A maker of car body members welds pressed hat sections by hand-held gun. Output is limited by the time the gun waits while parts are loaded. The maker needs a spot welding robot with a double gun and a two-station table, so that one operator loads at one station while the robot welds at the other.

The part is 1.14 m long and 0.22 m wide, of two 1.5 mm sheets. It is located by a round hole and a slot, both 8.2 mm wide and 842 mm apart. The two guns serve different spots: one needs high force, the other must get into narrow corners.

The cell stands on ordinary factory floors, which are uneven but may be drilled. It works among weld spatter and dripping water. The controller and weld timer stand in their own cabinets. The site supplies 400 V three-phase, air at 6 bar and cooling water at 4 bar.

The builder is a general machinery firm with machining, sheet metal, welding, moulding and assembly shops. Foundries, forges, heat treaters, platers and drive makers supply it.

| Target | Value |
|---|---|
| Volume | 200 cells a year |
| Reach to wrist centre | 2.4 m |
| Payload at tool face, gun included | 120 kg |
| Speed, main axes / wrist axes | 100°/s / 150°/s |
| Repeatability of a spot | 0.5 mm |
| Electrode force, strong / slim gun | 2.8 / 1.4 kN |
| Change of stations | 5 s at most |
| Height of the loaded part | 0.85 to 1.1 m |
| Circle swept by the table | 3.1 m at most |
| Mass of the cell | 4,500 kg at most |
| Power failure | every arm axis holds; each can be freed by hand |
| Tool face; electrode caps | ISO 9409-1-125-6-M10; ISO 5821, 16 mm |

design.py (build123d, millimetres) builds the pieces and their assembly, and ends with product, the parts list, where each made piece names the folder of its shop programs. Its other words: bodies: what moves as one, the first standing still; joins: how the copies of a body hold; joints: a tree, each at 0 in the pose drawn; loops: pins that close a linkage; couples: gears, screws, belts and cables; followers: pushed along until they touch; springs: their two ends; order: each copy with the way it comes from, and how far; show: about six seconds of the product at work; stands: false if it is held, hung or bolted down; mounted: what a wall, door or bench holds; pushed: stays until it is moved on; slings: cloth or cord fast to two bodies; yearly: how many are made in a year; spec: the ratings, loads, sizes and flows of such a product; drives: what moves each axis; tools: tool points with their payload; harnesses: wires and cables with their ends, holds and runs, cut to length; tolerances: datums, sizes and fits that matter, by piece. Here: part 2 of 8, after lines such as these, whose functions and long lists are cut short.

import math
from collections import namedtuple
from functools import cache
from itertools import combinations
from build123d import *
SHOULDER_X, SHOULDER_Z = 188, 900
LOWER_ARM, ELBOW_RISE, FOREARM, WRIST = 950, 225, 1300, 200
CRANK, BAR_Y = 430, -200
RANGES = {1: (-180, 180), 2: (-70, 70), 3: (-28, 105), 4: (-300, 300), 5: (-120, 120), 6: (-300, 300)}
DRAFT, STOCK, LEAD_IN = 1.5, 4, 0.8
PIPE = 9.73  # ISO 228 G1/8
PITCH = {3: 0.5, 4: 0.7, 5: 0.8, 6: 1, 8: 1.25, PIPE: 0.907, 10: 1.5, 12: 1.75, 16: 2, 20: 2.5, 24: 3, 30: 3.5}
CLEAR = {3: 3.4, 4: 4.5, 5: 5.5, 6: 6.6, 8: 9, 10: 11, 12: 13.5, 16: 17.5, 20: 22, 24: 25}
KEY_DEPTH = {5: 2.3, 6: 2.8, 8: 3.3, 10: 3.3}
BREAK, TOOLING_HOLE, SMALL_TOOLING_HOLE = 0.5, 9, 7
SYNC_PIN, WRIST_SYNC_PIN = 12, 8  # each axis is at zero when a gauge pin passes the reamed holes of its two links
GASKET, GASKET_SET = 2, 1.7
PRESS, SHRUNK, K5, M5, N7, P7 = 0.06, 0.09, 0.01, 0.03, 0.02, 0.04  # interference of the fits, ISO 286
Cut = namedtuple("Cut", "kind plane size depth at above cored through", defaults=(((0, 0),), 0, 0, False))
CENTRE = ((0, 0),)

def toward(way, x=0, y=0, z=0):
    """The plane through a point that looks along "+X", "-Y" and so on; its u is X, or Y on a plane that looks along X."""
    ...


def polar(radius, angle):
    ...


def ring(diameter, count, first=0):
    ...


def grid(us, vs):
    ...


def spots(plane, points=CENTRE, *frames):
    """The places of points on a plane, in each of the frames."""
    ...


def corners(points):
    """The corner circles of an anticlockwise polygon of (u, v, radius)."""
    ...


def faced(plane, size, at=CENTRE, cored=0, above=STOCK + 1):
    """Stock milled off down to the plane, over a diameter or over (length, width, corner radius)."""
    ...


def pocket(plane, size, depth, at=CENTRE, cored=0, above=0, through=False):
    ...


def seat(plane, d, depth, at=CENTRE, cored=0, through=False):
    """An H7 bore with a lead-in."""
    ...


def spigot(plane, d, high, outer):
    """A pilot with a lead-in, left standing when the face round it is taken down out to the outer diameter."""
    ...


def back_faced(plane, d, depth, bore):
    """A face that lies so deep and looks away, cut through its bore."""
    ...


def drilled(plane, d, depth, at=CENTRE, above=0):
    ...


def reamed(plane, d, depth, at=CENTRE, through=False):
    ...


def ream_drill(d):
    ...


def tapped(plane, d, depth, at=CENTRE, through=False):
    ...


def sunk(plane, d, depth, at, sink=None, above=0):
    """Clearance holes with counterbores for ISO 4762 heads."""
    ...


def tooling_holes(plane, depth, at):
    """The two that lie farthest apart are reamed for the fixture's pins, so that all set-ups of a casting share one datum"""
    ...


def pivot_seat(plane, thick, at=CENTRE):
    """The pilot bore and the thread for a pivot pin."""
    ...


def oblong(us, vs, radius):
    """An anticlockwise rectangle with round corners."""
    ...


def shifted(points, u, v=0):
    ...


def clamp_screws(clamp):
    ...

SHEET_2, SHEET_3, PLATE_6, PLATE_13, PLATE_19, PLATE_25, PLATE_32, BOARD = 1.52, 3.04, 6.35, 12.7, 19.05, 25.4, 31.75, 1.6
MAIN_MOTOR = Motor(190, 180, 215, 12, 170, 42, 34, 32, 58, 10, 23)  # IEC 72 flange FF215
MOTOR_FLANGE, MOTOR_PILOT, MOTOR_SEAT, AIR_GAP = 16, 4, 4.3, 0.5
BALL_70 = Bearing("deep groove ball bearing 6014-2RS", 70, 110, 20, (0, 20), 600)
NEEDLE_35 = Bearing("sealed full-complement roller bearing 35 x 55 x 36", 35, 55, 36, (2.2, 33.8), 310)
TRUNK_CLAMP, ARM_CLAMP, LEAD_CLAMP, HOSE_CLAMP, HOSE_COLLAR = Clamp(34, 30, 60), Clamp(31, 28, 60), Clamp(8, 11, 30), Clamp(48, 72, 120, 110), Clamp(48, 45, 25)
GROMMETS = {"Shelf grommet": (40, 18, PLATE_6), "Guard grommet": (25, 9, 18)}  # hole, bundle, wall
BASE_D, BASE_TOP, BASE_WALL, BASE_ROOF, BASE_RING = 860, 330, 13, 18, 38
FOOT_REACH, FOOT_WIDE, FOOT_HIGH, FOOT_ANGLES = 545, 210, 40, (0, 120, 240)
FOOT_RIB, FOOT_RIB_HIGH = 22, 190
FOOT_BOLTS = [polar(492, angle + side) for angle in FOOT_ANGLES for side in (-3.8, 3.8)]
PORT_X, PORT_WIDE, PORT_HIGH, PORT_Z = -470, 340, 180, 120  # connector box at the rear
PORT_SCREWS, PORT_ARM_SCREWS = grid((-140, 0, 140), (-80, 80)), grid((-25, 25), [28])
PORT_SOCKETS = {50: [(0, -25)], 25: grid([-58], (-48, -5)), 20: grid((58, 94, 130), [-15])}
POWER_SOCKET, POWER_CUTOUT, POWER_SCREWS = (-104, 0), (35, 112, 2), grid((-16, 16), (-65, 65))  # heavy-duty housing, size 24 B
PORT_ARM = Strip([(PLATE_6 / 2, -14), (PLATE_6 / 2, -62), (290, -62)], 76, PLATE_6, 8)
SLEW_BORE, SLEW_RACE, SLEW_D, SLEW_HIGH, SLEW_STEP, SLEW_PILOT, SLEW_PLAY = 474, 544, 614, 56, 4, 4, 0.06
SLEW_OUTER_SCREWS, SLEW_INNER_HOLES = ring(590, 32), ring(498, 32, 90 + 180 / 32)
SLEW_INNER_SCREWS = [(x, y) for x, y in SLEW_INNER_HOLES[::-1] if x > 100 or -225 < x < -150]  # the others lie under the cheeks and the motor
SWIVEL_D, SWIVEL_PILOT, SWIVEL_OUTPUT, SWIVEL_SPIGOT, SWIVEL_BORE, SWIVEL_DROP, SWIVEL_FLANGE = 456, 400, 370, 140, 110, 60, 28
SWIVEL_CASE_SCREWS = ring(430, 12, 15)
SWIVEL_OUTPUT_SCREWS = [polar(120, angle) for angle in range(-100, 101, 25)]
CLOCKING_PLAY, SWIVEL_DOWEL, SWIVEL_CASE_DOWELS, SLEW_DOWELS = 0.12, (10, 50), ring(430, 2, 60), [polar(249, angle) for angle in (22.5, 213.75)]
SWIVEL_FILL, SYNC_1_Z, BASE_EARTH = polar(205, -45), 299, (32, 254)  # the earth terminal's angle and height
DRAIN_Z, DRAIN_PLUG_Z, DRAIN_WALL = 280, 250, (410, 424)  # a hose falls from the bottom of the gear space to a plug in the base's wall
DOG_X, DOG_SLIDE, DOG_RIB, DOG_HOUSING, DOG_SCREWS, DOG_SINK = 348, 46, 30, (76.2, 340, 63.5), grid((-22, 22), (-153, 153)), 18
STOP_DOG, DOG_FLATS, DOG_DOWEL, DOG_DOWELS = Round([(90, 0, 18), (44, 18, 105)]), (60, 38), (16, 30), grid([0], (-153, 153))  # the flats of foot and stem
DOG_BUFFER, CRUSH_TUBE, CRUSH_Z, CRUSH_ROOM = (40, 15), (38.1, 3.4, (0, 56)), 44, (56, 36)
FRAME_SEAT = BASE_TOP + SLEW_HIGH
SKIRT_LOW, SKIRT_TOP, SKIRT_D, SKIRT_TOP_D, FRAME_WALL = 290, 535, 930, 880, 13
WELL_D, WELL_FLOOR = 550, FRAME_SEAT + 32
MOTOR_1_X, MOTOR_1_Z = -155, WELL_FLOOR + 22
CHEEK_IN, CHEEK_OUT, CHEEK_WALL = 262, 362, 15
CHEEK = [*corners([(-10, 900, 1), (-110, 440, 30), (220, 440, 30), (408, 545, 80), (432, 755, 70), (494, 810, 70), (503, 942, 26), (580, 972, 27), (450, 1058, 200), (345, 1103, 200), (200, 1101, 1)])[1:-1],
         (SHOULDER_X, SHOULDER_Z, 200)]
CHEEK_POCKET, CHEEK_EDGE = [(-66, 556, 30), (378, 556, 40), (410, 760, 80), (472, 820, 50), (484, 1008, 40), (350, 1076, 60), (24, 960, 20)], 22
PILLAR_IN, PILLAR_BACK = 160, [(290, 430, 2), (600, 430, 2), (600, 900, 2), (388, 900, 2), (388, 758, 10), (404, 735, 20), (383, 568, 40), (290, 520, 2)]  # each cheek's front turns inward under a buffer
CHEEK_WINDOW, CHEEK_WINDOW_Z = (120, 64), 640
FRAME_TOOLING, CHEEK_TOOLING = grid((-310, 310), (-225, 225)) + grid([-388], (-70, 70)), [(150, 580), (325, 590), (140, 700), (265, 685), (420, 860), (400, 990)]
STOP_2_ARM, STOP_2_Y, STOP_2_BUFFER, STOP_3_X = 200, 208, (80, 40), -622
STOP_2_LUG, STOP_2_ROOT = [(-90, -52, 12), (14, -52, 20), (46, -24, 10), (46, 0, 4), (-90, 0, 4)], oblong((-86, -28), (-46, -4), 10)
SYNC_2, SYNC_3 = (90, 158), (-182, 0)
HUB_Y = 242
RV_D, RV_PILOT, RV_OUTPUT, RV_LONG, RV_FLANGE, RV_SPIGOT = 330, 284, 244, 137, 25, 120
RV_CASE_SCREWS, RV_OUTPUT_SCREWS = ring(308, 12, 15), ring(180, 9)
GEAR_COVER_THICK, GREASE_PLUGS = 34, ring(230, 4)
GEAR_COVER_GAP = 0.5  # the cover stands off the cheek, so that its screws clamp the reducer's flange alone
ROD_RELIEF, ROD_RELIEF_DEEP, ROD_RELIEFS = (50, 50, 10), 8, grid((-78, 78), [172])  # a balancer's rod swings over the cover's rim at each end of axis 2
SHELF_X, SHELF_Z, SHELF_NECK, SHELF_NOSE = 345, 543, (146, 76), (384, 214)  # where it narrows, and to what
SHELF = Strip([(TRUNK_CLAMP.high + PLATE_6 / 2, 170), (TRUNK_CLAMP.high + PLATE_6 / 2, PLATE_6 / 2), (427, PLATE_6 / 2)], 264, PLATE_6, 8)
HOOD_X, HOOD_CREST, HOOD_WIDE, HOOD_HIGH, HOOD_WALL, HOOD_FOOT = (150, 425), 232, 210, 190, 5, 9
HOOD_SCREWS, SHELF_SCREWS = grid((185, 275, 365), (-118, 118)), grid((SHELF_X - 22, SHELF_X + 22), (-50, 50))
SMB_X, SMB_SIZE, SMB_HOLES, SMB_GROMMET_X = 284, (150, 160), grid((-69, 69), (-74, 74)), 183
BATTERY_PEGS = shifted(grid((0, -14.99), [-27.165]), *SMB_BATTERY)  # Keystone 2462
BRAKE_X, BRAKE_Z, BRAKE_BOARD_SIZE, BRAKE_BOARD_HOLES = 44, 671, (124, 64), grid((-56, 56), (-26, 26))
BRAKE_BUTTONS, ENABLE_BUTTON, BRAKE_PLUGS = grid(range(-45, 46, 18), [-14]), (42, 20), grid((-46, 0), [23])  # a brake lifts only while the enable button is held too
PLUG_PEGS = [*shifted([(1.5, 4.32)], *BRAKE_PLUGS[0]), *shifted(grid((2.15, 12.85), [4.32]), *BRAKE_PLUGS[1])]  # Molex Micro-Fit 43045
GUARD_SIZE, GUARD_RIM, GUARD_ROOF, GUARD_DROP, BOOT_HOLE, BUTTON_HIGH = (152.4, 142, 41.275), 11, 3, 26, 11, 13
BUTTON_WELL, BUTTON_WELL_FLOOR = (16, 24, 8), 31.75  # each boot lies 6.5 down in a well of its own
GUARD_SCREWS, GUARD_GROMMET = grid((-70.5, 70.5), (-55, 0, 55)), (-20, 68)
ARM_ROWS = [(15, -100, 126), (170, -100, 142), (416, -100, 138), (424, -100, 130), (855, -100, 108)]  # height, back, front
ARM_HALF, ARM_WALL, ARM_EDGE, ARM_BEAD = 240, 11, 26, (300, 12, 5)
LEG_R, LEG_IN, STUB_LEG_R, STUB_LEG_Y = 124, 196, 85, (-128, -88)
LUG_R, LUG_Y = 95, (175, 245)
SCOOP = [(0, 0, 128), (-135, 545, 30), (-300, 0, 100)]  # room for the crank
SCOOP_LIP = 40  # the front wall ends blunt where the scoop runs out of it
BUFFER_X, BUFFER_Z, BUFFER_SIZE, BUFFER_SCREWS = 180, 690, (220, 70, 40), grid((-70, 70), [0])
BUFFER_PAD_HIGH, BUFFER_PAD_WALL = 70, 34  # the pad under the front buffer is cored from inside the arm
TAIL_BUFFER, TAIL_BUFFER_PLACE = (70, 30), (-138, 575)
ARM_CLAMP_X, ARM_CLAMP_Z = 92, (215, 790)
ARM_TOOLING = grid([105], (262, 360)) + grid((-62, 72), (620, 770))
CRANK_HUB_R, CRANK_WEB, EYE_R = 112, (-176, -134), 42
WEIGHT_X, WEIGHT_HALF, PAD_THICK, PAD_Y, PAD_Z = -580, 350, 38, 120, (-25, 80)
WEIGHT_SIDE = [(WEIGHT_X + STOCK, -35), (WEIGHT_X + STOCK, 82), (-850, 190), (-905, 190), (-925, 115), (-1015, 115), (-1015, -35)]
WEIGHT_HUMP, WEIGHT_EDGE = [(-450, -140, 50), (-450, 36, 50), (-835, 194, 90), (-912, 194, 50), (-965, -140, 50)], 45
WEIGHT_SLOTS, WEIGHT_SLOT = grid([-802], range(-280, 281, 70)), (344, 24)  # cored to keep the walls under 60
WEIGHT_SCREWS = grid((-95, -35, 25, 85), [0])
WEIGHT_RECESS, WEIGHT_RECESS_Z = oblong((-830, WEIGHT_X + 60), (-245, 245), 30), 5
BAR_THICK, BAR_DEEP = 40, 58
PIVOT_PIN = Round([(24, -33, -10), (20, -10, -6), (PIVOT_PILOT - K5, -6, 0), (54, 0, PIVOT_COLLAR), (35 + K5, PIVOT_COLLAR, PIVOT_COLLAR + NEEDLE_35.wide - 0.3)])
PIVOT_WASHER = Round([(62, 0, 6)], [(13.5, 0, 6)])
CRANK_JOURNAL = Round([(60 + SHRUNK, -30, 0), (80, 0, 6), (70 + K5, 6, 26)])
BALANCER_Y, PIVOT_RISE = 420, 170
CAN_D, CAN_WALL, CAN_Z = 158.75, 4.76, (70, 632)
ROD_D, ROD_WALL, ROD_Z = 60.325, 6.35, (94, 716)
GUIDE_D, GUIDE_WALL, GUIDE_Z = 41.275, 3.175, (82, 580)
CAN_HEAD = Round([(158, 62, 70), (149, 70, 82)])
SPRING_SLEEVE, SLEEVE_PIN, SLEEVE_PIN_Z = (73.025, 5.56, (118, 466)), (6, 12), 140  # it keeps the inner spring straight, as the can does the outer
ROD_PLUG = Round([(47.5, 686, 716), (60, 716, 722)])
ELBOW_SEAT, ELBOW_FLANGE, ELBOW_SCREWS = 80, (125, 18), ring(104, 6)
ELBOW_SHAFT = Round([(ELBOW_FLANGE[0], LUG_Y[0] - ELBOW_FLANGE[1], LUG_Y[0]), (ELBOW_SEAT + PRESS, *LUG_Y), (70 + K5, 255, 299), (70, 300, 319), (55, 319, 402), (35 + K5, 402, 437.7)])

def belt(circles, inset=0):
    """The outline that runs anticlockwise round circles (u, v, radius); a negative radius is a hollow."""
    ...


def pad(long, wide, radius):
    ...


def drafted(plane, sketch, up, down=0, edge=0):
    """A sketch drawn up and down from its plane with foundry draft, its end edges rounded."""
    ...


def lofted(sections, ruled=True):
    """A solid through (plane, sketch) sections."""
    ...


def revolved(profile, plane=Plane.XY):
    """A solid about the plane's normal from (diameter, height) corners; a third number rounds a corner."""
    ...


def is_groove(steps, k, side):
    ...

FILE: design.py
def contour(steps, side):
    """(diameter, z) corners of (diameter, from, to) steps with their edges broken; a gap between two steps is a cone. side: 1 outside, -1 in a bore."""
    points = []
    for k, (d, start, end) in enumerate(steps):
        for z, way, other in ((start, 1, k - 1), (end, -1, k + 1)):
            drop = side * (d - steps[other][0]) / 2 * (not is_groove(steps, other, side)) if 0 <= other < len(steps) else 1
            edge = [(d - side * 2 * BREAK, z), (d, z + way * BREAK)] if drop >= 1 and end - start > BREAK and (other in (-1, len(steps)) or z in steps[other][1:]) else [(d, z)]
            points += edge[::way]
    return points


def turned(shape):
    """A lathe piece about Z."""
    inside = contour(shape.bore, -1) if shape.bore else [(0, shape.outside[0][1]), (0, shape.outside[-1][2])]
    return revolved(contour(shape.outside, 1) + inside[::-1])


def cutter(cut):
    """The room that one machined feature takes out, below z = 0."""
    d, depth = cut.size, cut.depth
    if isinstance(d, tuple):
        with BuildPart() as part:
            with BuildSketch(Plane.XY.offset(-depth)):
                RectangleRounded(*d) if 2 * d[2] < min(d[:2]) else SlotOverall(max(d[:2]), min(d[:2]), rotation=90 * (d[1] > d[0]))
            extrude(amount=depth + cut.above)
        return part.part
    if cut.kind == "spigot":
        return revolved([(cut.cored - 2 * LEAD_IN, 0), (d, 0), (d, -depth), (cut.cored, -depth), (cut.cored, -LEAD_IN)])
    wall = [(d, cut.above), (d - depth / 10 * (cut.kind == "taper"), -depth), (0, -depth)]
    if cut.kind == "back":
        wall = [(d, -depth), (d, -depth - STOCK - 1), (0, -depth - STOCK - 1)]
    if cut.kind == "seat":
        wall = [(d + 2 * LEAD_IN, 0), (d, -LEAD_IN), *wall[1:]]
    if cut.kind == "tap" and not cut.through:
        core, bottom = d - PITCH[d], depth + 3 * PITCH[d]
        wall = [*wall[:2], (core, -depth), (core, -bottom), (0, -bottom - 0.3 * core)]
    if cut.kind == "drill" and not cut.through:
        wall = [wall[0], (d, -depth - 0.5), (0, -depth - 0.5 - 0.3 * d)]
    if cut.kind == "ream" and not cut.through:
        wall = [*wall[:2], (ream_drill(d), -depth), (ream_drill(d), -depth - 0.5), (0, -depth - 0.5 - 0.3 * ream_drill(d))]
    return revolved([(0, wall[0][1]), *wall])


def machine(cuts):
    """Takes faces, seats, pockets and holes out of the part being built."""
    for kinds in (("face", "back", "counterbore"), ("seat", "spigot", "pocket", "taper"), ("drill", "tap", "ream")):
        tools = [at * tool for cut in cuts if cut.kind in kinds for tool in [cutter(cut)] for at in spots(cut.plane, cut.at)]
        if tools:
            add(tools, mode=Mode.SUBTRACT, clean=False)


def tooth_gaps(gear):
    """The gaps of an involute spur gear, 20 degrees, with a tooth on +X."""
    m, pressure = gear.module, math.radians(20)
    pitch = m * gear.teeth / 2
    base, root, tip = pitch * math.cos(pressure), pitch + m * (gear.shift - 1.25), pitch + m * (gear.shift + 1.1)
    involute = lambda angle: math.tan(angle) - angle
    thick = (m * (math.pi / 2 + 2 * gear.shift * math.tan(pressure)) - gear.thin) / 2 / pitch
    half = lambda r: math.pi / gear.teeth - thick - involute(pressure) + involute(math.acos(min(base / r, 1)))
    start = max(base, root)
    flank = [(r * math.cos(half(r)), r * math.sin(half(r))) for r in (start + (tip - start) * (k / 4) ** 1.5 for k in range(5))]
    foot = (root * math.cos(half(root)), root * math.sin(half(root)))
    with BuildLine(mode=Mode.PRIVATE) as gap:
        Spline(*flank)
        if base > root:
            Line(foot, flank[0])
        Line(flank[-1], polar(tip, 180 / gear.teeth))
        mirror(about=Plane.XZ)
        Line(foot, (foot[0], -foot[1]))
    teeth = Wire([edge.rotate(Axis.Z, (k + 0.5) * 360 / gear.teeth) for k in range(gear.teeth) for edge in gap.edges()])
    return Solid.extrude(Pos(0, 0, gear.start) * Face(Wire.make_circle(tip + m), [teeth]), (0, 0, gear.end - gear.start))


def hob(gear):
    """Cuts a gear's teeth into the blank being built."""
    add(tooth_gaps(gear), mode=Mode.SUBTRACT, clean=False)


def keyway(d, width, start, end):
    """Broaches a DIN 6885 keyway on +X of a bore."""
    with Locations((0, 0, start)):
        Box(d / 2 + KEY_DEPTH[width], width, end - start, align=(Align.MIN, Align.CENTER, Align.MIN), mode=Mode.SUBTRACT)


def brick(xs, ys, zs, mode=Mode.ADD):
    """A block between two values of each coordinate."""
    with Locations((min(xs), min(ys), min(zs))):
        Box(*(abs(b - a) for a, b in (xs, ys, zs)), align=Align.MIN, mode=mode)


def stud(plane, d, height, points=CENTRE, mode=Mode.ADD):
    """Cylinders that stand on a plane, or hang under it if the height is negative."""
    with Locations(*spots(plane.offset(height / 2), points)):
        Cylinder(d / 2, abs(height), mode=mode)


def plate(points, thick):
    """A flat plate on z = 0 from an anticlockwise polygon of (x, y, radius)."""
    extrude(belt(corners(points)), thick, dir=(0, 0, 1))


def fold(strip):
    """A bent strip: its middle line is a path in XZ, its width lies along Y."""
    with BuildSketch(Plane.XZ) as section:
        with BuildLine():
            FilletPolyline(*strip.path, radius=strip.radius + strip.thick / 2)
            offset(amount=strip.thick / 2, side=Side.LEFT)
        make_face()
        with BuildLine():
            FilletPolyline(*strip.path, radius=strip.radius + strip.thick / 2)
            offset(amount=strip.thick / 2, side=Side.RIGHT)
        make_face()
    extrude(section.sketch, strip.wide / 2, both=True)


def box_tube(tube):
    """A length of rectangular tube along X, from x = 0."""
    with BuildSketch(Plane.YZ) as section:
        RectangleRounded(tube.wide, tube.high, 2 * tube.wall)
        RectangleRounded(tube.wide - 2 * tube.wall, tube.high - 2 * tube.wall, tube.wall, mode=Mode.SUBTRACT)
    extrude(section.sketch, tube.long)


# ---------------------------------------------------------------- Base
BASE_FACE, PORT_FACE, FOOT_FACE = toward("+Z", z=BASE_TOP), toward("-X", PORT_X, 0, PORT_Z), toward("+Z", z=FOOT_HIGH)
RIM_FACE, DOG_FACE = BASE_FACE.offset(SLEW_PILOT), toward("+Z", DOG_X, 0, BASE_TOP + SLEW_PILOT)
DRAIN_INSIDE, DRAIN_FACE = (toward(way, 0, y, DRAIN_PLUG_Z) for way, y in zip(("-Y", "+Y"), DRAIN_WALL))
EARTH_FACES = [toward("-X", PORT_X + 25, side * (PORT_WIDE / 2 - 36), PORT_Z - PORT_HIGH / 2 + 36) for side in (-1, 1)]  # lugs in the port's corners, masked from the paint
BONDING_FACE = Plane((*polar(BASE_D / 2 - 7, BASE_EARTH[0]), BASE_EARTH[1]), z_dir=(*polar(1, BASE_EARTH[0]), 0))
BASE_TOOLING = tooling_holes(BASE_FACE, 45, ring(750, 6, 30))
BASE_JIG = [tapped(PORT_FACE, 6, 12, PORT_SCREWS), reamed(toward("+Y", 0, BASE_D / 2 - 7, SYNC_1_Z), SYNC_PIN, BASE_WALL + 14, through=True), tapped(BONDING_FACE.offset(1), 8, BASE_WALL + 1, through=True),
            *(tapped(face, 6, 12) for face in EARTH_FACES), tapped(DRAIN_FACE, PIPE, BASE_WALL + 1, through=True)]
BASE_CUTS = [
    *[faced(toward("-Z"), 330, [polar(470, angle)]) for angle in FOOT_ANGLES],
    faced(RIM_FACE, SLEW_D + 40, cored=SWIVEL_PILOT - 12), seat(RIM_FACE, SLEW_D, SLEW_PILOT, cored=SWIVEL_PILOT - 12),
    seat(BASE_FACE, SWIVEL_PILOT, BASE_RING + 2, cored=SWIVEL_PILOT - 12, through=True),
    tapped(BASE_FACE, 12, 26, SLEW_OUTER_SCREWS + SWIVEL_CASE_SCREWS), reamed(BASE_FACE, SWIVEL_DOWEL[0], SWIVEL_DOWEL[1] - SWIVEL_FLANGE, SWIVEL_CASE_DOWELS),
    faced(DOG_FACE, (DOG_HOUSING[0] + 40, DOG_HOUSING[1] + 16, 25)), tapped(DOG_FACE, 12, 28, DOG_SCREWS), reamed(DOG_FACE, DOG_DOWEL[0], DOG_DOWEL[1] / 2, DOG_DOWELS),
    *[cut for k in (0, 2, 4) for cut in (drilled(FOOT_FACE, CLEAR[24], FOOT_HIGH, FOOT_BOLTS[k:k + 2], above=3), Cut("counterbore", FOOT_FACE, 50, 0, FOOT_BOLTS[k:k + 2], 3))]]


@cache
def base_casting():
    low, roof, top, bore = 6, BASE_TOP - 6, BASE_TOP + SLEW_PILOT + STOCK, SWIVEL_PILOT - 2 * STOCK
    with BuildPart() as part:
        add(revolved([(0, low), (BASE_D, low), (BASE_D - 16, roof, 25), (SLEW_D + 34, roof), (SLEW_D + 26, top), (0, top)]))
        half = FOOT_WIDE / 2
        foot = drafted(Plane.XY.offset(-STOCK), belt(corners([(380, -half - 20, 10), (FOOT_REACH, -half + 10, 30), (FOOT_REACH, half - 10, 30), (380, half + 20, 10)])), FOOT_HIGH + STOCK + 2, edge=5)
        rib = lambda x, t: belt(corners([(380, -t, 6), (x, -t, 6), (x, t, 6), (380, t, 6)]))
        gusset = lofted([(Plane.XY.offset(FOOT_HIGH - 5), rib(FOOT_REACH - 12, FOOT_RIB / 2 + 2)), (Plane.XY.offset(FOOT_RIB_HIGH), rib(408, FOOT_RIB / 2 - 3))])
        for angle in FOOT_ANGLES:
            add([Rot(0, 0, angle) * solid for solid in (foot, Pos(0, half - 24) * gusset, Pos(0, 24 - half) * gusset)])
        with BuildSketch(PORT_FACE):
            RectangleRounded(PORT_WIDE, PORT_HIGH, 25)
        extrude(amount=-100)
        inner, under = BASE_D - 2 * BASE_WALL, roof - BASE_ROOF
        add(revolved([(0, -10), (inner, -10), (inner - 16, under, 15), (SLEW_D + 90, under), (SLEW_D + 10, BASE_TOP - BASE_RING), (bore, BASE_TOP - BASE_RING), (bore - 2, top + 1), (0, top + 1)]), mode=Mode.SUBTRACT)
        add(drafted(toward("+Z", DOG_X, 0, BASE_TOP - BASE_RING + 2), pad(DOG_HOUSING[0] + 4, DOG_HOUSING[1] + 4, 20), top - BASE_TOP + BASE_RING - 2))
        with BuildSketch(PORT_FACE.offset(20)):
            RectangleRounded(PORT_WIDE - 40, PORT_HIGH - 40, 20)
        extrude(amount=-130, mode=Mode.SUBTRACT)
        for face in EARTH_FACES:
            extrude(face * pad(40, 40, 8), 22, dir=(1, 0, 0))
    return part.part


def make_base():
    with BuildPart() as part:
        add(base_casting())
        machine(BASE_TOOLING + BASE_JIG + BASE_CUTS)
    return part.part


POWER_TAPS = [tapped(Plane.XY.offset(SHEET_3), 4, SHEET_3, shifted(POWER_SCREWS, *POWER_SOCKET), True)]


def make_connector_plate():
    with BuildPart() as part:
        plate(oblong((-PORT_WIDE / 2, PORT_WIDE / 2), (-PORT_HIGH / 2, PORT_HIGH / 2), 25), SHEET_3)
        top = Plane.XY.offset(SHEET_3)
        machine([drilled(top, CLEAR[6], SHEET_3, PORT_SCREWS + PORT_ARM_SCREWS), *[drilled(top, d, SHEET_3, at) for d, at in PORT_SOCKETS.items()],
                 pocket(top, POWER_CUTOUT, SHEET_3, [POWER_SOCKET]), *POWER_TAPS])
    return part.part


PORT_ARM_FACE = toward("+Z", PORT_ARM.path[-1][0] - 25, 0, PORT_ARM.path[-1][1] + PLATE_6 / 2)
PORT_ARM_TAPS = [tapped(toward("-X"), 6, PLATE_6, PORT_ARM_SCREWS, True), tapped(PORT_ARM_FACE, 6, PLATE_6, clamp_screws(TRUNK_CLAMP), True)]


def make_base_bracket():
    with BuildPart() as part:
        fold(PORT_ARM)
        machine(PORT_ARM_TAPS)
    return part.part


(DOG_FOOT, _, DOG_FOOT_HIGH), (DOG_STEM, _, DOG_HIGH) = STOP_DOG.outside
DOG_TOP, DOG_SLOT = Plane.XY.offset(DOG_HOUSING[2]), DOG_FLATS[1] + 2 * (DOG_SLIDE + DOG_BUFFER[1] + CRUSH_TUBE[2][1])
DOG_ENDS, CRUSH_FACES = ([toward(way, 0, side * y, CRUSH_Z) for way, side in (("+Y", 1), ("-Y", -1))] for y in (DOG_HOUSING[1] / 2, -DOG_SLOT / 2))
DOG_HOUSING_CUTS = [pocket(toward("-Z"), (DOG_FLATS[0] + 0.4, DOG_SLOT, 10), DOG_FOOT_HIGH + 0.2), reamed(toward("-Z"), DOG_DOWEL[0], DOG_DOWEL[1] / 2 + 1, DOG_DOWELS),
                    pocket(DOG_TOP, (CRUSH_ROOM[0], DOG_SLOT, 8), CRUSH_ROOM[1]), pocket(DOG_TOP.offset(-CRUSH_ROOM[1]), (DOG_STEM + 0.4, DOG_SLOT, 8), DOG_HOUSING[2] - CRUSH_ROOM[1] - DOG_FOOT_HIGH),
                    *sunk(DOG_TOP, 12, DOG_HOUSING[2], DOG_SCREWS, DOG_SINK), *(drilled(face, CLEAR[8], (DOG_HOUSING[1] - DOG_SLOT) / 2) for face in DOG_ENDS)]
DOG_CUTS = [*(faced(toward(way, side * DOG_FLATS[0] / 2, 0, DOG_FOOT_HIGH / 2), (DOG_FOOT, DOG_FOOT_HIGH + 12, 10), above=(DOG_FOOT - DOG_FLATS[0]) / 2) for way, side in (("+X", 1), ("-X", -1))),
            *(faced(toward(way, 0, side * DOG_FLATS[1] / 2, (DOG_FOOT_HIGH + DOG_HIGH) / 2 + 4), (DOG_STEM + 6, DOG_HIGH - DOG_FOOT_HIGH, 10), above=4) for way, side in (("+Y", 1), ("-Y", -1)))]


def block(size, cuts=()):
    """A sawn block that stands in the middle of z = 0."""
    with BuildPart() as part:
        Box(*size, align=(Align.CENTER, Align.CENTER, Align.MIN))
        machine(cuts)
    return part.part


def make_stop_housing():
    return block(DOG_HOUSING, DOG_HOUSING_CUTS)


def make_stop_dog():
    return round_piece(STOP_DOG, DOG_CUTS)


def make_crush_tube():
    return round_tube(*CRUSH_TUBE)


# ---------------------------------------------------------------- Frame
CHEEK_FACES = [toward("+Y", SHOULDER_X, CHEEK_OUT, SHOULDER_Z), toward("-Y", SHOULDER_X, -CHEEK_OUT, SHOULDER_Z)]
WELL_FACE, MOTOR_1_FACE = toward("+Z", z=WELL_FLOOR), toward("+Z", MOTOR_1_X, 0, MOTOR_1_Z)
SHELF_FACE, BRAKE_FACE, SPIGOT_FACE = toward("+Z", z=SHELF_Z), toward("+Y", BRAKE_X, CHEEK_OUT, BRAKE_Z), toward("-Z", z=FRAME_SEAT - SLEW_PILOT)
GUARD_FACE = toward("+Y", BRAKE_X, CHEEK_OUT, BRAKE_Z - GUARD_DROP)


def at_shoulder(plane, angle):
    """A plane of the lower arm or the crank, as it lies in the frame with that link turned so far."""
    return Plane(Pos(SHOULDER_X, 0, SHOULDER_Z) * Rot(0, angle, 0) * plane.location)


STOP_2_FACES = [at_shoulder(Plane((x + way * STOP_2_BUFFER[1], side * STOP_2_Y, STOP_2_ARM), x_dir=(0, 0, 1), z_dir=(-way, 0, 0)), way * (RANGES[2][1] + 2))
                for x, way, side in ((ARM_ROWS[1][2], 1, 1), (ARM_ROWS[1][2], 1, -1), (ARM_ROWS[1][1], -1, 1))]
STOP_3_FACE = at_shoulder(Plane((STOP_3_X, 0, WEIGHT_RECESS_Z - BUFFER_SIZE[2]), x_dir=(0, 1, 0)), RANGES[3][0] - 1.5)
CHEEK_TOOLING_FACES = [(toward(way, y=side * CHEEK_OUT), [(x, -side * z) for x, z in CHEEK_TOOLING]) for way, side in (("+Y", 1), ("-Y", -1))]
FRAME_PINS = [*tooling_holes(toward("+Z", z=SKIRT_TOP + 6), 30, FRAME_TOOLING), *(cut for face, places in CHEEK_TOOLING_FACES for cut in tooling_holes(face, 22, places))]
FRAME_JIG = [*(tapped(face, 12, 24) for face in STOP_2_FACES), tapped(STOP_3_FACE, 10, 18, BUFFER_SCREWS),
             tapped(WELL_FACE.offset(2), PIPE, WELL_FLOOR + 2 - SPIGOT_FACE.origin.Z, [SWIVEL_FILL], True), reamed(toward("+Y", 0, SKIRT_D / 2, SYNC_1_Z), SYNC_PIN, 17, through=True),
             *(reamed(face, SYNC_PIN, CHEEK_OUT - CHEEK_IN, [(x, -side * z)], True) for face, side, (x, z) in zip(CHEEK_FACES, (1, -1), (SYNC_2, SYNC_3))),
             tapped(BRAKE_FACE, 3, 8, BRAKE_BOARD_HOLES), tapped(GUARD_FACE, 5, 10, GUARD_SCREWS), drilled(BRAKE_FACE, GROMMETS["Guard grommet"][0], CHEEK_WALL + 3, [GUARD_GROMMET])]
FRAME_CUTS = [
    faced(SHELF_FACE, (130, 220, 25), [(SHELF_X, 0)], above=STOCK + 2),
    tapped(SHELF_FACE, 8, 14, SHELF_SCREWS),
    seat(SPIGOT_FACE, SWIVEL_SPIGOT, 6, cored=SWIVEL_BORE - 10),
    faced(SPIGOT_FACE, SLEW_BORE + 20, cored=SWIVEL_BORE - 10), spigot(SPIGOT_FACE, SLEW_BORE - CLOCKING_PLAY, SLEW_PILOT, WELL_D + 40),
    drilled(toward("-Z", z=FRAME_SEAT), CLEAR[12], 36, SLEW_INNER_SCREWS), reamed(toward("-Z", z=FRAME_SEAT), SWIVEL_DOWEL[0], 36, [(x, -y) for x, y in SLEW_DOWELS], True),
    drilled(SPIGOT_FACE, CLEAR[16], 40, SWIVEL_OUTPUT_SCREWS),
    Cut("counterbore", WELL_FACE, 22, 0, SLEW_INNER_SCREWS, 3),
    Cut("counterbore", WELL_FACE, 28, 0, SWIVEL_OUTPUT_SCREWS, 3),
    faced(MOTOR_1_FACE, (200, 200, 20)),
    seat(MOTOR_1_FACE, MAIN_MOTOR.spigot, MOTOR_SEAT),
    pocket(MOTOR_1_FACE, 60, MOTOR_1_Z - SPIGOT_FACE.origin.Z, through=True),
    tapped(MOTOR_1_FACE, 12, 22, ring(MAIN_MOTOR.circle, 4, 45)),
    *[cut for face in CHEEK_FACES for cut in (
        faced(face.offset(-GEAR_COVER_GAP), 390, cored=RV_D - 10),
        pocket(face, RV_D + 2, RV_FLANGE - STOCK, cored=RV_D - 10),
        pocket(face.offset(STOCK - RV_FLANGE), RV_D + 2, STOCK, cored=RV_PILOT - 10, above=1),
        seat(face.offset(-RV_FLANGE), RV_PILOT, 56, cored=RV_PILOT - 10, through=True),
        tapped(face.offset(-RV_FLANGE), 12, 28, RV_CASE_SCREWS))],
    faced(GUARD_FACE, (GUARD_SIZE[0] + 14, GUARD_SIZE[1] + 14, 10))]


@cache
def frame_casting():
    wall, floor = FRAME_WALL, FRAME_SEAT - STOCK
    with BuildPart() as cheek:
        add(drafted(Plane.XZ.offset(CHEEK_IN), belt(CHEEK), CHEEK_OUT - CHEEK_IN - 3, edge=CHEEK_EDGE))
        add(revolved([(0, -24), (388, -24), (376, STOCK), (0, STOCK)], CHEEK_FACES[1]))
        with BuildPart(mode=Mode.SUBTRACT):
            add(drafted(Plane.XZ.offset(CHEEK_IN), belt(corners(CHEEK_POCKET)), CHEEK_OUT - CHEEK_IN - CHEEK_WALL - 3, edge=8))
            add(revolved([(0, 0), (374, 0), (366, -120), (0, -120)], CHEEK_FACES[1]), mode=Mode.SUBTRACT)
        add(revolved([(0, 10), (RV_D - 6, 10), (RV_D - 8, STOCK - RV_FLANGE), (RV_PILOT - 2 * STOCK, STOCK - RV_FLANGE), (RV_PILOT - 2 * STOCK, -78), (RV_PILOT + 10, -80), (RV_PILOT + 14, -120), (0, -120)],
                     CHEEK_FACES[1]), mode=Mode.SUBTRACT)
        with BuildSketch(toward("-Y", SHOULDER_X, -CHEEK_OUT, CHEEK_WINDOW_Z)):
            SlotOverall(*CHEEK_WINDOW)
        extrude(amount=-40, mode=Mode.SUBTRACT)
        with BuildPart():
            add(drafted(Plane.XZ.offset(CHEEK_IN), belt(CHEEK), 0, CHEEK_IN - PILLAR_IN, 14))
            extrude(Plane.XZ * belt(corners(PILLAR_BACK)), CHEEK_OUT, dir=(0, -1, 0), mode=Mode.INTERSECT)
            split(bisect_by=STOP_2_FACES[1], keep=Keep.BOTTOM)
    with BuildPart() as part:
        add(revolved([(SWIVEL_BORE, floor - SLEW_PILOT), (SLEW_BORE + 8, floor - SLEW_PILOT), (SLEW_BORE + 12, floor), (WELL_D + 2 * wall, floor),
                      (WELL_D + 2 * wall + 12, SKIRT_TOP - wall + 5, 10), (SKIRT_TOP_D - 2 * wall, SKIRT_TOP - wall - 5, 14),
                      (SKIRT_D - 2 * wall, SKIRT_LOW), (SKIRT_D, SKIRT_LOW), (SKIRT_TOP_D, SKIRT_TOP - 5, 26), (WELL_D + 12, SKIRT_TOP + 5, 20), (WELL_D, WELL_FLOOR + 2, 10), (SWIVEL_BORE, WELL_FLOOR + 2, 8)]))
        with BuildPart():
            add([cheek.part, cheek.part.mirror(Plane.XZ)])
            add(revolved([(0, SKIRT_LOW), (SKIRT_D - wall, SKIRT_LOW), (SKIRT_TOP_D - wall, SKIRT_TOP - 11, 20), (WELL_D + 60, SKIRT_TOP - 2), (WELL_D + 60, SKIRT_TOP + 20), (WELL_D - 40, SKIRT_TOP + 60), (0, SKIRT_TOP + 60)]), mode=Mode.SUBTRACT)
        with BuildSketch(MOTOR_1_FACE.offset(STOCK)):
            RectangleRounded(MAIN_MOTOR.square + 4, MAIN_MOTOR.square + 4, 20)
        extrude(amount=WELL_FLOOR - MOTOR_1_Z - 10)
        add(drafted(toward("+Z", SHELF_X, 0, SKIRT_TOP - 6), belt(corners(oblong((-40, 40), (-85, 85), 20))), SHELF_Z + STOCK + 6 - SKIRT_TOP))
        add(drafted(GUARD_FACE.offset(-9), pad(GUARD_SIZE[0] + 2, GUARD_SIZE[1] + 2, 4), 9 + STOCK))
        rear = STOP_2_FACES[2]
        side = Plane(rear.origin - Vector(0, STOP_2_BUFFER[0] / 2 + 2), x_dir=rear.x_dir, z_dir=-rear.y_dir)
        for outline, y in ((STOP_2_LUG, CHEEK_IN + 20), (STOP_2_ROOT, CHEEK_OUT - CHEEK_WALL + 1)):
            extrude(side * belt(corners(outline)), y - side.origin.Y, dir=(0, 1, 0))
        with BuildPart():
            add(drafted(toward("+Z", STOP_3_FACE.origin.X, 0, SKIRT_TOP - 6), pad(BUFFER_SIZE[1], BUFFER_SIZE[0] + 10, 30), 70))
            split(bisect_by=STOP_3_FACE, keep=Keep.BOTTOM)
        with BuildPart():
            add(revolved([(WELL_D + wall, SKIRT_LOW), (SKIRT_D - wall, SKIRT_LOW), (SKIRT_TOP_D - wall, SKIRT_TOP - 11, 20), (WELL_D + 2 * wall, SKIRT_TOP - 2, 14)]))
            brick((-SKIRT_D, 0), (-DOG_RIB / 2, DOG_RIB / 2), (DOG_FACE.origin.Z + DOG_HOUSING[2] + 6, SKIRT_TOP), Mode.INTERSECT)
    return part.part


def make_frame():
    with BuildPart() as part:
        add(frame_casting())
        machine(FRAME_PINS + FRAME_JIG + FRAME_CUTS)
    return part.part


COVER_FACE = Plane.XY.offset(GEAR_COVER_THICK)
GEAR_COVER_JIG = [tapped(COVER_FACE.offset(STOCK), PIPE, GEAR_COVER_THICK - 12, GREASE_PLUGS, True)]
GEAR_COVER_CUTS = [
    faced(toward("-Z"), RV_D + 100, cored=RV_PILOT - 12),
    seat(toward("-Z"), RV_PILOT, 18, cored=RV_PILOT - 12),
    faced(COVER_FACE, RV_D + 100, cored=276),
    faced(COVER_FACE, (MAIN_MOTOR.square + 14, MAIN_MOTOR.square + 14, 25)),
    pocket(COVER_FACE, ROD_RELIEF, ROD_RELIEF_DEEP, ROD_RELIEFS),
    seat(COVER_FACE, MAIN_MOTOR.spigot, MOTOR_SEAT),
    pocket(COVER_FACE, 60, 16, through=True),
    tapped(COVER_FACE, 12, 16, ring(MAIN_MOTOR.circle, 4, 45), True),
    *pivot_seat(COVER_FACE, GEAR_COVER_THICK, [(0, PIVOT_RISE)]),
    *sunk(COVER_FACE, 12, GEAR_COVER_THICK, RV_CASE_SCREWS)]


@cache
def gear_cover_casting():
    top, square = GEAR_COVER_THICK + STOCK, MAIN_MOTOR.square + 4
    with BuildPart() as part:
        add(drafted(Plane.XY.offset(-STOCK), belt([(0, 0, RV_D / 2 + 5), (0, PIVOT_RISE, 34)]), top + STOCK))
        add(revolved([(0, GEAR_COVER_THICK - 2), (274, GEAR_COVER_THICK - 2), (282, top + 1), (0, top + 1)]), mode=Mode.SUBTRACT)
        add(drafted(Plane.XY.offset(top - 10), pad(square, square, 20), 10))
        add(revolved([(0, -STOCK - 1), (RV_PILOT - 6, -STOCK - 1), (RV_PILOT - 9, 19), (0, 19)]), mode=Mode.SUBTRACT)
    return part.part


def make_gear_cover():
    with BuildPart() as part:
        add(gear_cover_casting())
        machine(GEAR_COVER_JIG + GEAR_COVER_CUTS)
    return part.part


MAST_FACE = Plane((SHELF.path[0][0] - PLATE_6 / 2, 0, SHELF.path[0][1] - 20), x_dir=(0, 0, 1), z_dir=(-1, 0, 0))
SMB_FACE = toward("+Z", SMB_X, 0, PLATE_6)
SHELF_TOP, SMB_GROMMET_FACE = Plane.XY.offset(PLATE_6), toward("+Z", SMB_GROMMET_X, 0, PLATE_6)
SHELF_HOLES = [drilled(SHELF_TOP, CLEAR[8], PLATE_6, SHELF_SCREWS), drilled(SMB_GROMMET_FACE, GROMMETS["Shelf grommet"][0], PLATE_6)]
SHELF_TAPS = [tapped(MAST_FACE, 6, PLATE_6, clamp_screws(TRUNK_CLAMP), True), tapped(SMB_FACE, 3, PLATE_6, SMB_HOLES, True), tapped(SHELF_TOP, 6, PLATE_6, HOOD_SCREWS, True)]


def make_board_shelf():
    with BuildPart() as part:
        fold(SHELF)
        for side in (1, -1):
            for end, (x, wide) in ((0, SHELF_NECK), (SHELF.path[-1][0], SHELF_NOSE)):
                brick((end, x), (side * wide / 2, side * SHELF.wide), (-10, 300), Mode.SUBTRACT)
        machine(SHELF_HOLES + SHELF_TAPS)
    return part.part


HOOD_JIG = [drilled(Plane.XY.offset(HOOD_FOOT), CLEAR[6], HOOD_FOOT, HOOD_SCREWS)]
HOOD_FLANGE = oblong((HOOD_SCREWS[0][0] - 14, HOOD_SCREWS[-1][0] + 16), (-130, 130), 12)


def hood_level(z, back, front, half, radius):
    return Plane.XY.offset(z), belt(corners(oblong((back, front), (-half, half), radius)))


def hood_shell(inset):
    (back, front), half = HOOD_X, HOOD_WIDE / 2 - inset
    with BuildPart() as part:
        add(lofted([hood_level(0, back + inset, front - 1.5 * inset, half, 22 - inset), hood_level(HOOD_HIGH - inset, back + 8 + inset, HOOD_CREST - 0.5 * inset, half - 7, 22 - inset)]))
        fillet(part.faces().sort_by(Axis.Z)[-1].edges(), 10 - inset)
    return part.part


@cache
def hood_casting():
    with BuildPart() as part:
        add(hood_shell(0))
        add(drafted(Plane.XY, belt(corners(HOOD_FLANGE)), HOOD_FOOT))
        add(hood_shell(HOOD_WALL), mode=Mode.SUBTRACT)
    return part.part


def make_hood_gasket():
    (back, front), half = HOOD_X, HOOD_WIDE / 2
    with BuildPart() as part:
        plate(oblong((back - 1, front + 1), (-half - 1, half + 1), 22), GASKET)
        plate(HOOD_FLANGE, GASKET)
        machine([pocket(Plane.XY.offset(GASKET), (front - back - 16, HOOD_WIDE - 16, 14), GASKET, [((back + front) / 2, 0)]), drilled(Plane.XY.offset(GASKET), CLEAR[6], GASKET, HOOD_SCREWS)])
    return part.part


def make_hood():
    with BuildPart() as part:
        add(hood_casting())
        machine(HOOD_JIG)
    return part.part


def circuit_board(size, holes, pegs=()):
    with BuildPart() as part:
        brick((-size[0] / 2, size[0] / 2), (-size[1] / 2, size[1] / 2), (0, BOARD))
        machine([drilled(Plane.XY.offset(BOARD), d, BOARD, at) for d, at in ((3.2, holes), (3, pegs))])
    return part.part


def make_measurement_board():
    return circuit_board(SMB_SIZE, SMB_HOLES + BATTERY_PEGS)


def make_brake_release_board():
    return circuit_board(BRAKE_BOARD_SIZE, BRAKE_BOARD_HOLES, PLUG_PEGS)


GUARD_TOP, GUARD_ROOM = Plane.XY.offset(GUARD_SIZE[2]), (*(side - 2 * GUARD_RIM for side in GUARD_SIZE[:2]), 6.5)
BOOT_FACE, GUARD_BUTTONS = Plane.XY.offset(BUTTON_WELL_FLOOR), shifted([*BRAKE_BUTTONS, ENABLE_BUTTON], 0, -GUARD_DROP)
GUARD_CUTS = [pocket(GUARD_TOP, BUTTON_WELL, GUARD_SIZE[2] - BUTTON_WELL_FLOOR, GUARD_BUTTONS), pocket(toward("-Z"), GUARD_ROOM, BUTTON_WELL_FLOOR - GUARD_ROOF)]
GUARD_JIG = [drilled(GUARD_TOP, CLEAR[5], GUARD_SIZE[2], GUARD_SCREWS), drilled(BOOT_FACE, BOOT_HOLE, GUARD_ROOF, GUARD_BUTTONS)]


def make_button_guard():
    return block(GUARD_SIZE, GUARD_CUTS + GUARD_JIG)

def make_guard_gasket():
    top = Plane.XY.offset(GASKET)
    return block((*GUARD_SIZE[:2], GASKET), [pocket(top, GUARD_ROOM, GASKET), drilled(top, CLEAR[5], GASKET, GUARD_SCREWS)])


# ---------------------------------------------------------------- Lower arm
LEG_FACE, STUB_LEG_FACE = toward("+Y", y=HUB_Y), toward("-Y", y=STUB_LEG_Y[0])
LUG_FACES = [toward("+Y", 0, LUG_Y[1], LOWER_ARM), toward("-Y", 0, -LUG_Y[1], LOWER_ARM)]
BUFFER_FACE, TAIL_BUFFER_FACE = toward("+X", BUFFER_X, 0, BUFFER_Z), toward("-X", ARM_ROWS[-1][1], *TAIL_BUFFER_PLACE)
ARM_CLAMP_FACES = [Plane((ARM_CLAMP_X, 0, z), x_dir=(0, 0, 1), z_dir=(-1, 0, 0)) for z in ARM_CLAMP_Z]
LOWER_ARM_JIG = [*(cut for way, side in (("+Y", 1), ("-Y", -1)) for cut in tooling_holes(toward(way, y=side * ARM_HALF), 24, [(x, -side * z) for x, z in ARM_TOOLING])),
                 tapped(BUFFER_FACE, 10, 20, BUFFER_SCREWS), tapped(TAIL_BUFFER_FACE, 10, ARM_WALL, through=True), *[tapped(face, 6, 12, clamp_screws(ARM_CLAMP)) for face in ARM_CLAMP_FACES],
                 reamed(toward("+Y", SYNC_2[0], ARM_HALF, SYNC_2[1]), SYNC_PIN, 18)]
LOWER_ARM_CUTS = [
    faced(LEG_FACE, 2 * LEG_R + 20), seat(LEG_FACE, RV_SPIGOT, 7, cored=90), tapped(LEG_FACE, 16, 32, RV_OUTPUT_SCREWS),
    faced(STUB_LEG_FACE, 2 * STUB_LEG_R + 10, cored=90), seat(STUB_LEG_FACE, BALL_70.d, BALL_70.wide + 1.5, cored=90),  # the outer ring floats: the two reducers place arm and crank
    *[cut for face in LUG_FACES for cut in (faced(face, 2 * LUG_R + 20), seat(face, ELBOW_SEAT, LUG_Y[1] - LUG_Y[0] + STOCK, cored=ELBOW_SEAT - 10, through=True),
                                            back_faced(face, ELBOW_FLANGE[0] + 5, LUG_Y[1] - LUG_Y[0], ELBOW_SEAT))]]
ELBOW_TAPS = [tapped(toward(way, 0, side * LUG_Y[0], LOWER_ARM), 12, 26, ELBOW_SCREWS) for way, side in (("-Y", 1), ("+Y", -1))]


def arm_section(z, back, front, inset=0):
    """A section of the box, drafted to both sides of the parting."""
    back, front, half, slope = back + inset, front - inset, ARM_HALF - inset, math.tan(math.radians(DRAFT))
    side = [(back, half + back * slope), (0, half), (front, half - front * slope)]
    with BuildSketch() as section:
        Polygon(*[(x, -y) for x, y in side], *side[::-1], align=None)
        fillet([v for v in section.vertices() if abs(v.X) > 1], ARM_EDGE - inset)
    return Plane.XY.offset(z), section.sketch


def buffer_pad_room():
    return lofted([(BUFFER_FACE.offset(-BUFFER_PAD_HIGH - ARM_WALL), belt(corners(oblong((-112, 112), (-80, 30), 25)))),
                   (BUFFER_FACE.offset(-BUFFER_PAD_WALL), belt(corners(oblong((-100, 100), (-42, 24), 20))))])


@cache
def lower_arm_casting():
    (foot, *low), *_, (head, *high) = ARM_ROWS
    scoop_y = STUB_LEG_Y[0] + 2
    with BuildPart() as part:
        add(lofted([arm_section(*row) for row in ARM_ROWS]))
        add(lofted([(BUFFER_FACE.offset(-BUFFER_PAD_HIGH), belt(corners(oblong((-135, 135), (-100, 50), 40)))), (BUFFER_FACE, belt(corners(oblong((-114, 114), (-39, 39), 36))))]))
        add(drafted(toward("+X", ARM_ROWS[1][2] - 2, 0, ARM_ROWS[1][0]), pad(*ARM_BEAD), 6, edge=3))
        extrude(Plane.XZ.offset(-scoop_y) * belt(SCOOP), 130, dir=(0, -1, 0), mode=Mode.SUBTRACT)
        brick((0, ARM_ROWS[1][2]), (-ARM_HALF, scoop_y), (0, SCOOP_LIP), Mode.SUBTRACT)
        with BuildPart(mode=Mode.SUBTRACT):
            add(lofted([arm_section(*row, ARM_WALL) for row in ((foot - 1, *low), ARM_ROWS[1], ARM_ROWS[3], (head + 1, *high))]))
            add(buffer_pad_room())
            extrude(Plane.XZ.offset(-scoop_y - ARM_WALL) * belt(SCOOP, -ARM_WALL), 140, dir=(0, -1, 0), mode=Mode.SUBTRACT)
            for face in ARM_CLAMP_FACES:
                extrude(face * belt(corners(oblong((-20, 20), (-40, 40), 10))), 50, dir=(1, 0, 0), mode=Mode.SUBTRACT)
            for window in (oblong((-75, 75), (-50, 270), 45), oblong((-110, 110), (690, 920), 50)):
                extrude(toward("+X", -70) * belt(corners(window)), 50, dir=(-1, 0, 0))
        extrude(Plane.XZ.offset(-LEG_IN) * belt([(0, 0, LEG_R), (60, 110, 30), (-50, 110, 30)]), ARM_HALF - LEG_IN - 7, dir=(0, 1, 0))
        stud(LEG_FACE.offset(STOCK), 2 * LEG_R - 6, -20)
        stud(STUB_LEG_FACE.offset(STOCK), 2 * STUB_LEG_R, -12)
        extrude(Plane.XZ.offset(-STUB_LEG_Y[1]) * belt([(0, 0, STUB_LEG_R + 4), (40, 90, 20), (-40, 90, 20)]), STUB_LEG_Y[1] - scoop_y - 3, dir=(0, -1, 0))
        for face in (LEG_FACE, STUB_LEG_FACE):
            stud(face.offset(STOCK), 98, -60, mode=Mode.SUBTRACT)
        for face, side in zip(LUG_FACES, (1, -1)):
            extrude(Plane.XZ.offset(-side * (LUG_Y[0] + 1)) * belt([(0, LOWER_ARM, LUG_R), (-74, 835, 20), (82, 835, 20)]), 57, dir=(0, side, 0))
            stud(face.offset(STOCK), 2 * LUG_R - 40, -20)
            stud(face.offset(LUG_Y[0] - LUG_Y[1] - STOCK), ELBOW_FLANGE[0] + 1, 20)
            stud(face.offset(STOCK), ELBOW_SEAT - 2 * STOCK, -90, mode=Mode.SUBTRACT)
    return part.part


def make_lower_arm():
    with BuildPart() as part:
        add(lower_arm_casting())
        machine(LOWER_ARM_JIG + LOWER_ARM_CUTS + ELBOW_TAPS)
    return part.part


# ---------------------------------------------------------------- Crank, counterweight and bar
CRANK_FACE, CRANK_BACK, CRANK_PIN_FACE = toward("-Y", y=-HUB_Y), toward("+Y", y=CRANK_WEB[1]), toward("-Y", -CRANK, CRANK_WEB[0])
PAD_FACE, WEIGHT_FACE = (toward(way, WEIGHT_X, 0, sum(PAD_Z) / 2) for way in ("-X", "+X"))
CRANK_TOOLING = [(-135, -62), (-135, 75), (-240, -40), (-240, 65), (-335, 0), (-510, 45)]
CRANK_JIG = [*tooling_holes(toward("-Y", y=CRANK_WEB[0]), 42, CRANK_TOOLING), reamed(toward("-Y", y=CRANK_WEB[0]), SYNC_PIN, 24, [SYNC_3])]
CRANK_CUTS = [
    faced(CRANK_BACK, 2 * CRANK_HUB_R + 10), seat(CRANK_BACK, 60, 32, cored=50),
    faced(CRANK_FACE, 2 * CRANK_HUB_R + 10), seat(CRANK_FACE, RV_SPIGOT, 7, cored=100), tapped(CRANK_FACE, 16, 32, RV_OUTPUT_SCREWS),
    faced(CRANK_PIN_FACE, 96), *pivot_seat(CRANK_PIN_FACE, 40),
    faced(PAD_FACE, (360, 150, 25), [(-27, 0)]), drilled(PAD_FACE, CLEAR[20], PAD_THICK, WEIGHT_SCREWS)]


@cache
def crank_casting():
    middle, back = sum(CRANK_WEB) / 2, WEIGHT_X + 20
    with BuildPart() as part:
        add(drafted(Plane.XZ.offset(-middle), belt([(0, 0, 102), (back, PAD_Z[1] - 16, 14), (back, PAD_Z[0] + 16, 14), (-CRANK, 0, EYE_R + 2)]), 18, 18, edge=5))
        long = HUB_Y + CRANK_WEB[1]
        add(revolved([(0, STOCK), (2 * CRANK_HUB_R - 5, STOCK), (2 * CRANK_HUB_R, -HUB_Y - middle), (2 * CRANK_HUB_R - 2, -long - STOCK), (0, -long - STOCK)], CRANK_FACE))
        add(revolved([(0, STOCK), (72, STOCK), (76, -8), (0, -8)], CRANK_PIN_FACE))
        extrude(toward("+X", WEIGHT_X - STOCK) * belt(corners(oblong((CRANK_WEB[0] + 1, PAD_Y), PAD_Z, 8))), PAD_THICK + STOCK, dir=(1, 0, 0))
        add(revolved([(0, 5), (112, 5), (106, -66, 10), (52, -68), (52, -long - 5), (0, -long - 5)], CRANK_FACE), mode=Mode.SUBTRACT)
    return part.part


def make_crank():
    with BuildPart() as part:
        add(crank_casting())
        machine(CRANK_JIG + CRANK_CUTS)
    return part.part


WEIGHT_CUTS = [faced(WEIGHT_FACE, (2 * WEIGHT_HALF + 60, 160, 40)), tapped(WEIGHT_FACE, 20, 38, WEIGHT_SCREWS)]


def weight_slots():
    (long, wide), roof = WEIGHT_SLOT, [(x, z - 40) for x, z in WEIGHT_SIDE]
    with BuildPart() as part:
        with BuildSketch(Plane.XZ):
            Polygon(*roof[:3], *shifted(roof[3:5], 40), *roof[5:], align=None)
        extrude(amount=wide, both=True)
        add(drafted(toward("+Z", WEIGHT_SLOTS[0][0], 0, PAD_Z[0]), belt([(x, 0, wide / 2) for x in ((wide - long) / 2, (long - wide) / 2)]), 200), mode=Mode.INTERSECT)
    return [Pos(0, y) * part.part for _, y in WEIGHT_SLOTS]


def weight_recess():
    return drafted(Plane.XY.offset(PAD_Z[0]), belt(corners(WEIGHT_RECESS)), WEIGHT_RECESS_Z - PAD_Z[0])


@cache
def counterweight_casting():
    with BuildPart() as part:
        extrude(Plane.XZ * belt(corners(WEIGHT_HUMP)), WEIGHT_HALF, both=True)
        fillet(part.faces().filter_by(Axis.Y).edges(), WEIGHT_EDGE)
        (back, step), front, half = WEIGHT_SIDE[-2], WEIGHT_X + STOCK - 0.1, WEIGHT_HALF - 1
        add(drafted(Plane.XY.offset(PAD_Z[0]), belt(corners([(back, -half, 12), (front, -half, 30), (front, half, 30), (back, half, 12)])), 230), mode=Mode.INTERSECT)
        add(drafted(Plane.XY.offset(PAD_Z[0]), belt(corners(oblong((back, back + 160), (6 - half, half - 6), 32))), step - PAD_Z[0], edge=22))
        add([*weight_slots(), weight_recess()], mode=Mode.SUBTRACT)
        with Locations(Pos(-CRANK, BAR_Y, 0) * Rot(0, -70, 0) * Pos(BAR_DEEP + 50, 0, 400)):
            Box(4 * BAR_DEEP + 60, BAR_THICK + 16, 700, mode=Mode.SUBTRACT)
    return part.part


def make_counterweight():
    with BuildPart() as part:
        add(counterweight_casting())
        machine(WEIGHT_CUTS)
    return part.part


BAR_EYES = [(0, 0), (LOWER_ARM, 0)]
BAR_JIG = [drilled(toward("+Z", z=BAR_THICK / 2), TOOLING_HOLE, BAR_THICK, grid((70, LOWER_ARM / 2, LOWER_ARM - 70), [0]))]  # tooling holes
BAR_CUTS = [faced(toward("+Z", z=16), 104, BAR_EYES), faced(toward("-Z", z=-16), 104, BAR_EYES), seat(toward("+Z", z=16), NEEDLE_35.d - P7, 32, BAR_EYES, through=True)]


@cache
def bar_casting():
    waist = BAR_DEEP / 2 + 90
    with BuildPart() as part:
        add(drafted(Plane.XY, belt([(0, 0, EYE_R), (75, -waist, -90), (LOWER_ARM - 75, -waist, -90), (LOWER_ARM, 0, EYE_R), (LOWER_ARM - 75, waist, -90), (75, waist, -90)]), BAR_THICK / 2, BAR_THICK / 2, edge=6))
    return part.part


def make_parallel_bar():
    with BuildPart() as part:
        add(bar_casting())
        machine(BAR_JIG + BAR_CUTS)
    return part.part


def round_piece(shape, cuts=(), gear=None, key=0):
    """A turned blank with its teeth, keyway, flats and holes."""
    with BuildPart() as part:
        add(turned(shape))
        machine(cuts)
        if key:
            keyway(shape.bore[0][0], key, *shape.bore[0][1:])
        if gear:
            hob(gear)
    return part.part


def flats(across, z, long):
    """Two spanner flats."""
    return [faced(toward(way, side * across / 2, 0, z), (60, long, 5), above=5) for way, side in (("+X", 1), ("-X", -1))]


PIVOT_PIN_TAP, PIVOT_PIN_FLATS = [tapped(Plane.XY.offset(PIVOT_PIN.outside[-1][2]), 12, 22)], flats(46, 3, 16)
ELBOW_FLANGE_FACE = toward("-Z", z=ELBOW_SHAFT.outside[0][1])
ELBOW_SHAFT_HOLES = [tapped(Plane.XY.offset(ELBOW_SHAFT.outside[-1][2]), 12, 22), drilled(ELBOW_FLANGE_FACE, CLEAR[12], ELBOW_FLANGE[1], ELBOW_SCREWS)]
ELBOW_SHAFT_SLOT = [faced(toward("+X", 31, 0, 313), (8.2, 26, 4.1), above=4.5)]  # for the tab washer


def make_pivot_pin():
    return round_piece(PIVOT_PIN, PIVOT_PIN_TAP + PIVOT_PIN_FLATS)


def make_pivot_washer():
    return round_piece(PIVOT_WASHER)


def make_crank_journal():
    return round_piece(CRANK_JOURNAL)


def make_elbow_shaft():
    return round_piece(ELBOW_SHAFT, ELBOW_SHAFT_HOLES + ELBOW_SHAFT_SLOT)


# ---------------------------------------------------------------- Balancers
def round_tube(d, wall, zs):
    with BuildPart() as part:
        with BuildSketch(Plane.XY.offset(zs[0])):
            Circle(d / 2)
            Circle(d / 2 - wall, mode=Mode.SUBTRACT)
        extrude(amount=zs[1] - zs[0])
    return part.part


def make_balancer_can():
    return round_tube(CAN_D, CAN_WALL, CAN_Z)


SLEEVE_PIN_FACES = [toward(way, side * SPRING_SLEEVE[0] / 2, 0, SLEEVE_PIN_Z) for way, side in (("+X", 1), ("-X", -1))]
SLEEVE_PIN_HOLES = [reamed(face, SLEEVE_PIN[0], SPRING_SLEEVE[1] + 1, through=True) for face in SLEEVE_PIN_FACES]
ROD_PIN_HOLES = [reamed(face.offset((ROD_D - SPRING_SLEEVE[0]) / 2), SLEEVE_PIN[0], ROD_WALL + 1, through=True) for face in SLEEVE_PIN_FACES]


def make_balancer_rod():
    with BuildPart() as part:
        add(round_tube(ROD_D, ROD_WALL, ROD_Z))
        machine(ROD_PIN_HOLES)
    return part.part


def make_spring_sleeve():
    with BuildPart() as part:
        add(round_tube(*SPRING_SLEEVE))
        machine(SLEEVE_PIN_HOLES)
    return part.part


def make_guide_tube():
    return round_tube(GUIDE_D, GUIDE_WALL, GUIDE_Z)


CAN_VENTS = [tapped(Plane.XY.offset(CAN_HEAD.outside[-1][2]), 12, 20, ring(110, 2, 45), True)]  # two screws in them hold the springs while the unit is changed
ROD_PLUG_TAP = [tapped(Plane.XY.offset(ROD_PLUG.outside[-1][2]), 16, 36, through=True)]


def make_can_head():
    return round_piece(CAN_HEAD, CAN_VENTS)
